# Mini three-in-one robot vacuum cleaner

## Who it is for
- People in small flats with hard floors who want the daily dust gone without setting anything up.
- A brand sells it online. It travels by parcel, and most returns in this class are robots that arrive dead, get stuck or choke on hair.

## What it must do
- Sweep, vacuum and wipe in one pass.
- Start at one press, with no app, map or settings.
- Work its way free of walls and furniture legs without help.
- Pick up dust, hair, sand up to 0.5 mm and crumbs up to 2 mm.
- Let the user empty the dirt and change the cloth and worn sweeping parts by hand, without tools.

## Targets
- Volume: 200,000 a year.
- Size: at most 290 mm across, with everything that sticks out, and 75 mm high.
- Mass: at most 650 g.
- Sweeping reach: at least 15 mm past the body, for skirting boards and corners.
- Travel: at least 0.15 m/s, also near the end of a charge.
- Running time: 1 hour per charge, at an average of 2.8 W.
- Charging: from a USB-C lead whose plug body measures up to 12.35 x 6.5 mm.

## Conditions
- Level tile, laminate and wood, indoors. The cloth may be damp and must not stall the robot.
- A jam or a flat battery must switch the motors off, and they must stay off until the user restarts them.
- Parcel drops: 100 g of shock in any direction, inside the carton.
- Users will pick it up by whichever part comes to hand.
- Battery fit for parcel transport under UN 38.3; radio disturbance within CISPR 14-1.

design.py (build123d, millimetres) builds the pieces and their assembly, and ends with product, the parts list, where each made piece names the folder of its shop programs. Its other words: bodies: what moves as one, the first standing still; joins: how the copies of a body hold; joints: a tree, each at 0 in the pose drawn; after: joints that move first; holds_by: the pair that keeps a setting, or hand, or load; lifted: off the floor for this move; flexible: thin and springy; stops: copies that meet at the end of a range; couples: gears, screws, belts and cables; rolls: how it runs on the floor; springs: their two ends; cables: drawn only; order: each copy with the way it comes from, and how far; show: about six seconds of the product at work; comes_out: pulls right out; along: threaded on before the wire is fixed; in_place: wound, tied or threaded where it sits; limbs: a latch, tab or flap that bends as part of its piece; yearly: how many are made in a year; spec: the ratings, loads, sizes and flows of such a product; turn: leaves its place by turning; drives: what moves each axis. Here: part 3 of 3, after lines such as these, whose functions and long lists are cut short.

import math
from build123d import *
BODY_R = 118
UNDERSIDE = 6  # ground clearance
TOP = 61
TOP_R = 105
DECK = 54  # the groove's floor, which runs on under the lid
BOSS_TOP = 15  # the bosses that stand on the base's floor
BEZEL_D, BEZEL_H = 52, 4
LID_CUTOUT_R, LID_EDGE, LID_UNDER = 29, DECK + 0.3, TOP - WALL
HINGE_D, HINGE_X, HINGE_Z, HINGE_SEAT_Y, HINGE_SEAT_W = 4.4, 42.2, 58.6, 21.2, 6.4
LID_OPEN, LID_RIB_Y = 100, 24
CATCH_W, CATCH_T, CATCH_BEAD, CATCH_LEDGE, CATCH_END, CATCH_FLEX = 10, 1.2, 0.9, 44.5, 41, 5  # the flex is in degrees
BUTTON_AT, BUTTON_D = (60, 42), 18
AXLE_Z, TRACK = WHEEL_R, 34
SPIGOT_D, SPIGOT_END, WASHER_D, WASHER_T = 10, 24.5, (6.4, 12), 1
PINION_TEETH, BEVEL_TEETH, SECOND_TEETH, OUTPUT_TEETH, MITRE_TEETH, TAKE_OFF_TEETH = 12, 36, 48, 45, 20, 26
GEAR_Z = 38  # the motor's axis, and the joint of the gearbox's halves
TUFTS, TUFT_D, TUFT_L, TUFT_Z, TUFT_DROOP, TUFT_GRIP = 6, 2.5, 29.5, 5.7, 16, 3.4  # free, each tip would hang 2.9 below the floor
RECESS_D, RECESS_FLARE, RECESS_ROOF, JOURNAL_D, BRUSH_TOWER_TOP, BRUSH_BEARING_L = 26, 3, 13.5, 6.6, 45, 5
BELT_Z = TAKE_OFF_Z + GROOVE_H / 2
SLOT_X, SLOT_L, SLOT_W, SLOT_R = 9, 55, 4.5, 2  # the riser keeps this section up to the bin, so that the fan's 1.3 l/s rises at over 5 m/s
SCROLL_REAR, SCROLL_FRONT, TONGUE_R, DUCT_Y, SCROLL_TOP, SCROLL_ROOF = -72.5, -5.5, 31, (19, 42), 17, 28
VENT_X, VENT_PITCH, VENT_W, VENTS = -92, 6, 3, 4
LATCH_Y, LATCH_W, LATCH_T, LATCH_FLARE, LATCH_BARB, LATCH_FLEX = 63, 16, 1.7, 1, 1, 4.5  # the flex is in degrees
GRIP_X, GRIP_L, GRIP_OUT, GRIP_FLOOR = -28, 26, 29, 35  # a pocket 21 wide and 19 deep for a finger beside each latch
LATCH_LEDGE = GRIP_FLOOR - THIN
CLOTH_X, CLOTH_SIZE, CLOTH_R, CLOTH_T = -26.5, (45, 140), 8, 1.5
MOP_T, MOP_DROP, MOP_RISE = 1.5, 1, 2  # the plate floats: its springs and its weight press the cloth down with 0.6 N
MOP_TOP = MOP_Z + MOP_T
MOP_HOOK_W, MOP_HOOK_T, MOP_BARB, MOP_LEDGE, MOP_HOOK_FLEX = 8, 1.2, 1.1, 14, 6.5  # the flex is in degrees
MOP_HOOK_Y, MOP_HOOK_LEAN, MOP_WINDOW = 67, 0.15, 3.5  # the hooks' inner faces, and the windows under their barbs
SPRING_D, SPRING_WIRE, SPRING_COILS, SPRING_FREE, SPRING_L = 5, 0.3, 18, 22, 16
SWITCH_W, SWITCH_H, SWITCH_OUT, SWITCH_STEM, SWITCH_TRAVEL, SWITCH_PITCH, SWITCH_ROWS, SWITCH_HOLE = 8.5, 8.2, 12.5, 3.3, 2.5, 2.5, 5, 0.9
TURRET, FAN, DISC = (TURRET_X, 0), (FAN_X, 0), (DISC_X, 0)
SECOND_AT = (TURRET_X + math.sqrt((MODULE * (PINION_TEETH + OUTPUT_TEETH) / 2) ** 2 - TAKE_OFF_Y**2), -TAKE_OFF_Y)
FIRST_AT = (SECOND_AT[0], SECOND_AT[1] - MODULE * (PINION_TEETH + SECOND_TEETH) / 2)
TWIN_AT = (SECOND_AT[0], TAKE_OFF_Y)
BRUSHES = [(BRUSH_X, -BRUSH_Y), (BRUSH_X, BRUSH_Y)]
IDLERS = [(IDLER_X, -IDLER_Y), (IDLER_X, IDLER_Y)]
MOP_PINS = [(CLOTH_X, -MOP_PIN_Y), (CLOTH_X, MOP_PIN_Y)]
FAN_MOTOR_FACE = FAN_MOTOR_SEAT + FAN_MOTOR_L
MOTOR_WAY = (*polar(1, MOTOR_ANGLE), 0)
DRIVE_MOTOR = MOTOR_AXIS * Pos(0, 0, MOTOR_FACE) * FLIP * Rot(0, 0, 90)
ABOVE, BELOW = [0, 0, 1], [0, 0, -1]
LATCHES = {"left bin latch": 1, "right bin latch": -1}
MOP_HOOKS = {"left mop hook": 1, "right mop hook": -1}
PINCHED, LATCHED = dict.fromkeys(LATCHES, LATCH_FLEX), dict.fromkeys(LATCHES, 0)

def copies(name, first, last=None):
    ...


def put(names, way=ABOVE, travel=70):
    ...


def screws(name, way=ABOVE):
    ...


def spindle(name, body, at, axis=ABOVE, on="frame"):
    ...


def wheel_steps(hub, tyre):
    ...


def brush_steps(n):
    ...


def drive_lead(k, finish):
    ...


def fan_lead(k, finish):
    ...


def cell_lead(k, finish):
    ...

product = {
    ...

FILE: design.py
    "bodies": {
        "frame": ["Base-1"],
        "turret": ["Turret carrier-1", "Turret cap-1", *copies("Turret screw", 2)],
        "drive wheels": ["Axle-1", "Mitre gear-2", *copies("Drive wheel hub", 2), *copies("Tyre", 2)],
        "output shaft": ["Output shaft-1", "Output gear-1", "Mitre gear-1"],
        "second shaft": ["Second shaft-1", "Spur cluster gear-1", "Take-off gear-1"],
        "bevel cluster": ["Bevel cluster gear-1"],
        "drive rotor": ["Drive motor shaft-1", "Motor pinion-1"],
        "take-off idler": ["Take-off idler gear-1"],
        **{f"{side} brush": [f"Brush {name}-{n}" for name in ("shaft", "coupling", "pulley", "hub")] + copies("Bristle tuft", TUFTS * (n - 1) + 1, TUFTS * n) for n, side in ((1, "right"), (2, "left"))},
        "right idler": ["Idler wheel hub-1", "Tyre-3"],
        "left idler": ["Idler wheel hub-2", "Tyre-4"],
        "fan": ["Fan motor shaft-1", "Impeller-1"],
        "lid": ["Lid-1"],
        "button": ["Power switch stem-1", "Button-1"],
        "bin": ["Dust bin-1", "Bin cover-1", "Filter frame-1", "Filter-1"],
        "mop": ["Mop plate-1", "Mop cloth-1", *copies("Hook pad", 2), *copies("Loop pad", 2)],
    },
    "joins": [
        ["Disc-1", "Bezel-1", "glue"], ["Button-1", "Power switch stem-1", "press"],
        ["Motor pinion-1", "Drive motor shaft-1", "press"], ["Motor capacitor-1", "Drive motor-1", "solder"], ["Gear pin-1", "Gearbox case-1", "press"],
        ["Spur cluster gear-1", "Second shaft-1", "press"], ["Take-off gear-1", "Second shaft-1", "press"], ["Take-off pin-1", "Gearbox cover-1", "press"],
        ["Output gear-1", "Output shaft-1", "press"], ["Mitre gear-1", "Output shaft-1", "press"], ["Mitre gear-2", "Axle-1", "press"],
        *[[hub, "Axle-1", "press"] for hub in copies("Drive wheel hub", 2)],
        *[[tyre, hub, "press"] for tyre, hub in zip(copies("Tyre", 4), copies("Drive wheel hub", 2) + copies("Idler wheel hub", 2))],
        *[[pin, "Base-1", "snap"] for pin in copies("Idler pin", 2)],
        *[[f"Brush {name}-{n}", f"Brush shaft-{n}", "press"] for n in (1, 2) for name in ("coupling", "pulley")],
        *[[f"Brush hub-{n}", f"Brush coupling-{n}", "snap"] for n in (1, 2)],  # the barbs are ramped, so that a worn brush pulls off by hand
        *[[tuft, f"Brush hub-{k // TUFTS + 1}", "press"] for k, tuft in enumerate(copies("Bristle tuft", 2 * TUFTS))],  # each is anchored by a wire staple
        ["Fan motor-1", "Base-1", "glue"], ["Impeller-1", "Fan motor shaft-1", "press"], ["Bin seal-1", "Fan cover-1", "glue"],
        ["Nozzle seal-1", "Scraper clamp-1", "glue"], ["Cell pad-1", "Base-1", "glue"], ["Bin cover-1", "Dust bin-1", "snap"], ["Filter frame-1", "Dust bin-1", "snap"], ["Filter-1", "Filter frame-1", "glue"],
        *[[pad, "Mop plate-1", "glue"] for pad in copies("Hook pad", 2)], *[[pad, "Mop cloth-1", "sew"] for pad in copies("Loop pad", 2)],
        *[[part, "Board-1", "solder"] for part in ("USB-C socket-1", "Power switch-1", "Cell socket-1", *copies("Motor socket", 2))],
        ["Cell plug-1", "Cell socket-1", "press"], *[[f"Motor plug-{n}", f"Motor socket-{n}", "press"] for n in (1, 2)],  # held by their friction locks
    ],
    "joints": [
        spindle("output shaft", "output shaft", (*TURRET, SPIGOT_END)),
        # The turret is free on the output shaft; its angle is counted from that shaft, so against the body it turns by the sum of both
        spindle("turret swivel", "turret", (*TURRET, SPIGOT_END), on="output shaft"),
        spindle("drive axle", "drive wheels", (*TURRET, AXLE_Z), (0, 1, 0), "turret"),
        spindle("second shaft", "second shaft", (*SECOND_AT, GEAR_Z)),
        spindle("bevel cluster", "bevel cluster", (*FIRST_AT, GEAR_Z)),
        spindle("drive rotor", "drive rotor", DRIVE_MOTOR.position, MOTOR_WAY),
        spindle("take-off idler", "take-off idler", (*TWIN_AT, BELT_Z)),
        *[spindle(f"{side} brush", f"{side} brush", (*at, BRUSH_TOWER_TOP)) for side, at in zip(("right", "left"), BRUSHES)],
        *[spindle(f"{side} idler", f"{side} idler", (*at, AXLE_Z), (0, 1, 0)) for side, at in zip(("right", "left"), IDLERS)],
        spindle("fan", "fan", (*FAN, FAN_MOTOR_FACE)),
        {**spindle("lid", "lid", (HINGE_X, 0, HINGE_Z), (0, 1, 0)), "range": [0, LID_OPEN], "after": {"lid catch": CATCH_FLEX}, "holds_by": "hand"},
        {"name": "button", "type": "slide", "on": "frame", "moves": "button", "at": [*BUTTON_AT, TOP], "axis": BELOW, "range": [0, SWITCH_TRAVEL], "holds_by": ["Power switch-1", "Power switch stem-1"]},  # the switch's own spring and latch
        {"name": "bin", "type": "slide", "on": "frame", "moves": "bin", "at": [GRIP_X, 0, DECK], "axis": ABOVE, "range": [0, 55], "after": {"lid": LID_OPEN, **PINCHED}, "comes_out": True, "holds_by": "hand"},
        # The floor carries the mop plate against its springs; it drops onto its hooks when the robot is lifted
        {"name": "mop", "type": "slide", "on": "frame", "moves": "mop", "at": [CLOTH_X, 0, MOP_TOP], "axis": ABOVE, "range": [-MOP_DROP, MOP_RISE], "lifted": True},
    ],
    "springs": [{"copy": f"Mop spring-{n}", "from": ["mop", [*at, MOP_TOP]], "to": ["frame", [*at, MOP_TOP + SPRING_L]]} for n, at in enumerate(MOP_PINS, 1)],
    "limbs": [
        {"name": "lid catch", "of": "Lid-1", "box": [[-TOP_R - 2, -CATCH_W / 2 - 0.5, CATCH_END - 1], [-TOP_R + 2.5, CATCH_W / 2 + 0.5, LID_UNDER - 0.3]],
         "at": [CATCH_T / 2 - TOP_R, 0, LID_UNDER - 0.3], "axis": [0, -1, 0], "range": [0, CATCH_FLEX]},
        *[{"name": name, "of": "Dust bin-1", "box": [[GRIP_X - LATCH_W, side * (LATCH_Y + 0.3) - 2.5, LATCH_LEDGE - 4], [GRIP_X + LATCH_W, side * (LATCH_Y + 0.3) + 2.5, DECK - 0.2]],
           "at": [GRIP_X, side * (LATCH_Y - LATCH_T / 2), DECK - 0.2], "axis": [-side, 0, 0], "range": [0, LATCH_FLEX]} for name, side in LATCHES.items()],
        *[{"name": name, "of": "Mop plate-1", "box": [[CLOTH_X - MOP_HOOK_W, side * MOP_HOOK_Y - 2, MOP_TOP + 0.2], [CLOTH_X + MOP_HOOK_W, side * MOP_HOOK_Y + 2, MOP_LEDGE + 5]],
           "at": [CLOTH_X, side * (MOP_HOOK_Y + MOP_HOOK_T / 2), MOP_TOP + 0.2], "axis": [-side, 0, 0], "range": [0, MOP_HOOK_FLEX]} for name, side in MOP_HOOKS.items()],
    ],
    "stops": [
        {"joint": "lid", "at": 0, "between": ["Lid-1", "Upper shell-1"]}, {"joint": "lid", "at": LID_OPEN, "between": ["Lid-1", "Upper shell-1"]},
        {"joint": "bin", "at": 0, "between": ["Dust bin-1", "Upper shell-1"]},
        {"joint": "mop", "at": -MOP_DROP, "between": ["left mop hook", "Base-1"]}, {"joint": "mop", "at": MOP_RISE, "between": ["Mop plate-1", "Base-1"]},
        *[{"joint": "button", "at": at, "between": ["Power switch stem-1", "Power switch-1"]} for at in (0, SWITCH_TRAVEL)],
    ],
    "couples": [
        # The mitre pair is a differential: the shaft turns inside the turret and drives the wheels, or takes the turret along when they are blocked
        {"follows": "turret swivel", "drive": "drive axle", "ratio": 1, "between": ["Mitre gear-1", "Mitre gear-2"]},
        {"follows": "second shaft", "drive": "output shaft", "ratio": -OUTPUT_TEETH / PINION_TEETH, "between": ["Spur cluster gear-1", "Output gear-1"]},
        {"follows": "bevel cluster", "drive": "second shaft", "ratio": -SECOND_TEETH / PINION_TEETH, "between": ["Bevel cluster gear-1", "Spur cluster gear-1"]},
        {"follows": "drive rotor", "drive": "bevel cluster", "ratio": BEVEL_TEETH / PINION_TEETH, "between": ["Motor pinion-1", "Bevel cluster gear-1"]},
        {"follows": "take-off idler", "drive": "second shaft", "ratio": -1, "between": ["Take-off idler gear-1", "Take-off gear-1"]},
        {"follows": "right brush", "drive": "second shaft", "between": ["Brush pulley-1", "Take-off gear-1"], "belt": "Belt-1"},
        {"follows": "left brush", "drive": "take-off idler", "between": ["Brush pulley-2", "Take-off idler gear-1"], "belt": "Belt-2"},
    ],
    "drives": [
        # One motor turns wheels, turret and both brushes; the torques are at the output shaft, before the brushes take their share
        {"joint": "output shaft", "by": ["Drive motor-1", "Drive motor shaft-1"], "rated": 0.016, "peak": 0.07, "speed": 930},
        {"joint": "fan", "by": ["Fan motor-1", "Fan motor shaft-1"], "rated": 0.001, "peak": 0.005, "speed": 58000},
    ],

    "rolls": {"along": [1, 0, 0], "wheels": [["drive axle", "Tyre-1"], ["drive axle", "Tyre-2"], ["right idler", "Tyre-3"], ["left idler", "Tyre-4"]], "driven_by": "drive axle"},
    # Rails: 5 V 0.5 A from the USB-C socket feeds only the TP4056 charger; 3.7 V 0.75 A (2.3 A as both motors start) from the cell passes a 3 A plug and a resettable fuse that holds 1.1 A.
    # Drive motor (0.3 A, 0.9 A peak, two leads to J3) and fan motor (0.45 A, 1.8 A peak, two leads to J4) each have an AO3400A low-side switch, a shunt and a flywheel diode.
    # The power button is the only stop: it feeds both gates and the LMV339. That cuts both motors within about a second of a jam (drive over 0.6 A, fan over 1.1 A),
    # under 2.93 V at the cell, or with 5 V at the USB-C socket, and keeps them off until the button is switched off and on again.
    # The cell's three leads (plus, minus, thermistor) go to the socket BT1. There is no brake or encoder, and no lead crosses a joint.
    "cables": [
        drive_lead(0, "black rubber"), drive_lead(1, "red rubber"),
        fan_lead(0, "black rubber"), fan_lead(1, "red rubber"),
        cell_lead(0, "red rubber"), cell_lead(1, "black rubber"), cell_lead(2, "white rubber"),
    ],
    "order": [
        {"put": ["Base-1"]},
        {"group": "gearbox", "steps": [
            {"put": ["Gearbox case-1"]}, put("Gear pin-1"), put("Bevel cluster gear-1"),
            {"group": "output", "steps": [{"put": ["Output shaft-1"]}, put("Output gear-1")]}, put("@output"),
            {"group": "second", "steps": [{"put": ["Second shaft-1"]}, put("Spur cluster gear-1")]}, put("@second"),
            {"group": "motor", "steps": [{"put": ["Drive motor-1", "Drive motor shaft-1"]}, put("Motor pinion-1", [-v for v in MOTOR_WAY], 15), put("Motor capacitor-1", MOTOR_WAY, 10)]}, put("@motor"),
            put("Gearbox cover-1"), screws("Gearbox screw"), put("Take-off gear-1"), put("Take-off idler gear-1"), put("Take-off pin-1")]},
        put("@gearbox"), screws("Mounting screw"),
        put("Thrust washer-1", BELOW), put("Turret carrier-1", BELOW), put("Mitre gear-1", BELOW),
        {"group": "axle", "steps": [
            {"put": ["Axle-1"]}, put("Mitre gear-2", (0, 1, 0), 30),
            {"group": "right wheel", "steps": wheel_steps("Drive wheel hub-1", "Tyre-1")}, put("@right wheel", (0, -1, 0), 20),
            {"group": "left wheel", "steps": wheel_steps("Drive wheel hub-2", "Tyre-2")}, put("@left wheel", (0, 1, 0), 20)]},
        put("@axle", BELOW), put("Turret cap-1", BELOW), screws("Turret screw", BELOW),
        *[step for n in (1, 2) for step in (
            {"group": f"idler {n}", "steps": [*wheel_steps(f"Idler wheel hub-{n}", f"Tyre-{n + 2}"), put(f"Idler pin-{n}", (0, 1, 0), 25)]}, put(f"@idler {n}", BELOW))],
        put("Inlet lip-1"), put("Scraper-1"), put("Scraper clamp-1"), screws("Clamp screw"), put("Nozzle seal-1"),
        # The fan's leads are pressed into their clips before the impeller goes on
        put(["Fan motor-1", "Fan motor shaft-1"]), put("Impeller-1"), put("Exhaust grille-1"), put("Fan cover-1"), screws("Fan cover screw"), put("Bin seal-1"),
        *[step for n in (1, 2) for step in (
            put(f"Brush bush-{n}"), {"group": f"brush shaft {n}", "steps": [{"put": [f"Brush shaft-{n}"]}, put(f"Brush coupling-{n}", BELOW)]}, put(f"@brush shaft {n}", BELOW),
            put(f"Brush pulley-{n}"), {"put": [f"Belt-{n}"], "in_place": "wound"})],  # the endless belt is stretched over both pulleys from above
        put("Cell pad-1"), put("Battery cell-1"), put("Cell strap-1"), screws("Strap screw"),
        {"group": "board", "steps": [{"put": ["Board-1"]}, put(["USB-C socket-1", "Cell socket-1", *copies("Motor socket", 2)]), put(["Power switch-1", "Power switch stem-1"])]},
        {"put": ["@board"], "path": [[0, -2.5, 0], [0, 0, 50]]}, screws("Board screw"), put("Button-1"), put(["Cell plug-1", *copies("Motor plug", 2)]),
        {"group": "top", "steps": [
            {"put": ["Upper shell-1"]},
            {"group": "bin", "steps": [{"put": ["Dust bin-1"]}, {"group": "filter", "steps": [{"put": ["Filter frame-1"]}, put("Filter-1")]}, put("@filter"), put("Bin cover-1")]},
            put("@bin"), {**put("Lid-1"), "turn": {"at": [HINGE_X, 0, HINGE_Z], "axis": [0, 1, 0], "angle": LID_OPEN / 2}},  # half open, its arms pass their slots
            put("Bezel-1"), screws("Bezel screw", BELOW), put("Disc-1")]},
        put("@top"), screws("Case screw", BELOW),
        *brush_steps(1), *brush_steps(2),
        {"group": "mop plate", "steps": [{"put": ["Mop plate-1"]}, put(copies("Hook pad", 2), BELOW, 20), put(copies("Mop spring", 2), ABOVE, 30)]}, put("@mop plate", BELOW, 30),
        {"group": "cloth", "steps": [{"put": ["Mop cloth-1"]}, put(copies("Loop pad", 2))]}, put("@cloth", BELOW, 20),
    ],
    "show": [
        {"move": {"button": SWITCH_TRAVEL}, "seconds": 0.25}, {"move": {"button": 1.5}, "seconds": 0.15},
        {"move": {"output shaft": -1080, "drive axle": 1080, "fan": 7200}, "seconds": 1.6, "steady": True},
        {"move": {"output shaft": -1440, "fan": 10800}, "seconds": 0.8, "steady": True},
        {"move": {"output shaft": -1800, "drive axle": 1440, "fan": 13320}, "seconds": 0.6, "steady": True},
        {"move": {"button": SWITCH_TRAVEL}, "seconds": 0.1}, {"move": {"button": 0, "lid catch": CATCH_FLEX}, "seconds": 0.2},
        {"move": {"lid": LID_OPEN, **PINCHED}, "seconds": 0.7}, {"move": {"bin": 55}, "seconds": 0.6}, {"move": {"bin": 0}, "seconds": 0.5},
        {"move": {"lid": 0, **LATCHED}, "seconds": 0.6}, {"move": {"lid catch": 0}, "seconds": 0.1},
    ],
    "spec": {
        "size": [2 * BODY_R, 2 * BODY_R, TOP + BEZEL_H],
        "grams": 510,
        "volts": 3.7, "watts": 2.8, "run_hours": 1,
        "flows": [{"of": "air", "in": [SLOT_X, 0, UNDERSIDE], "out": [VENT_X, sum(DUCT_Y) / 2, BOSS_TOP]}],
    },
}
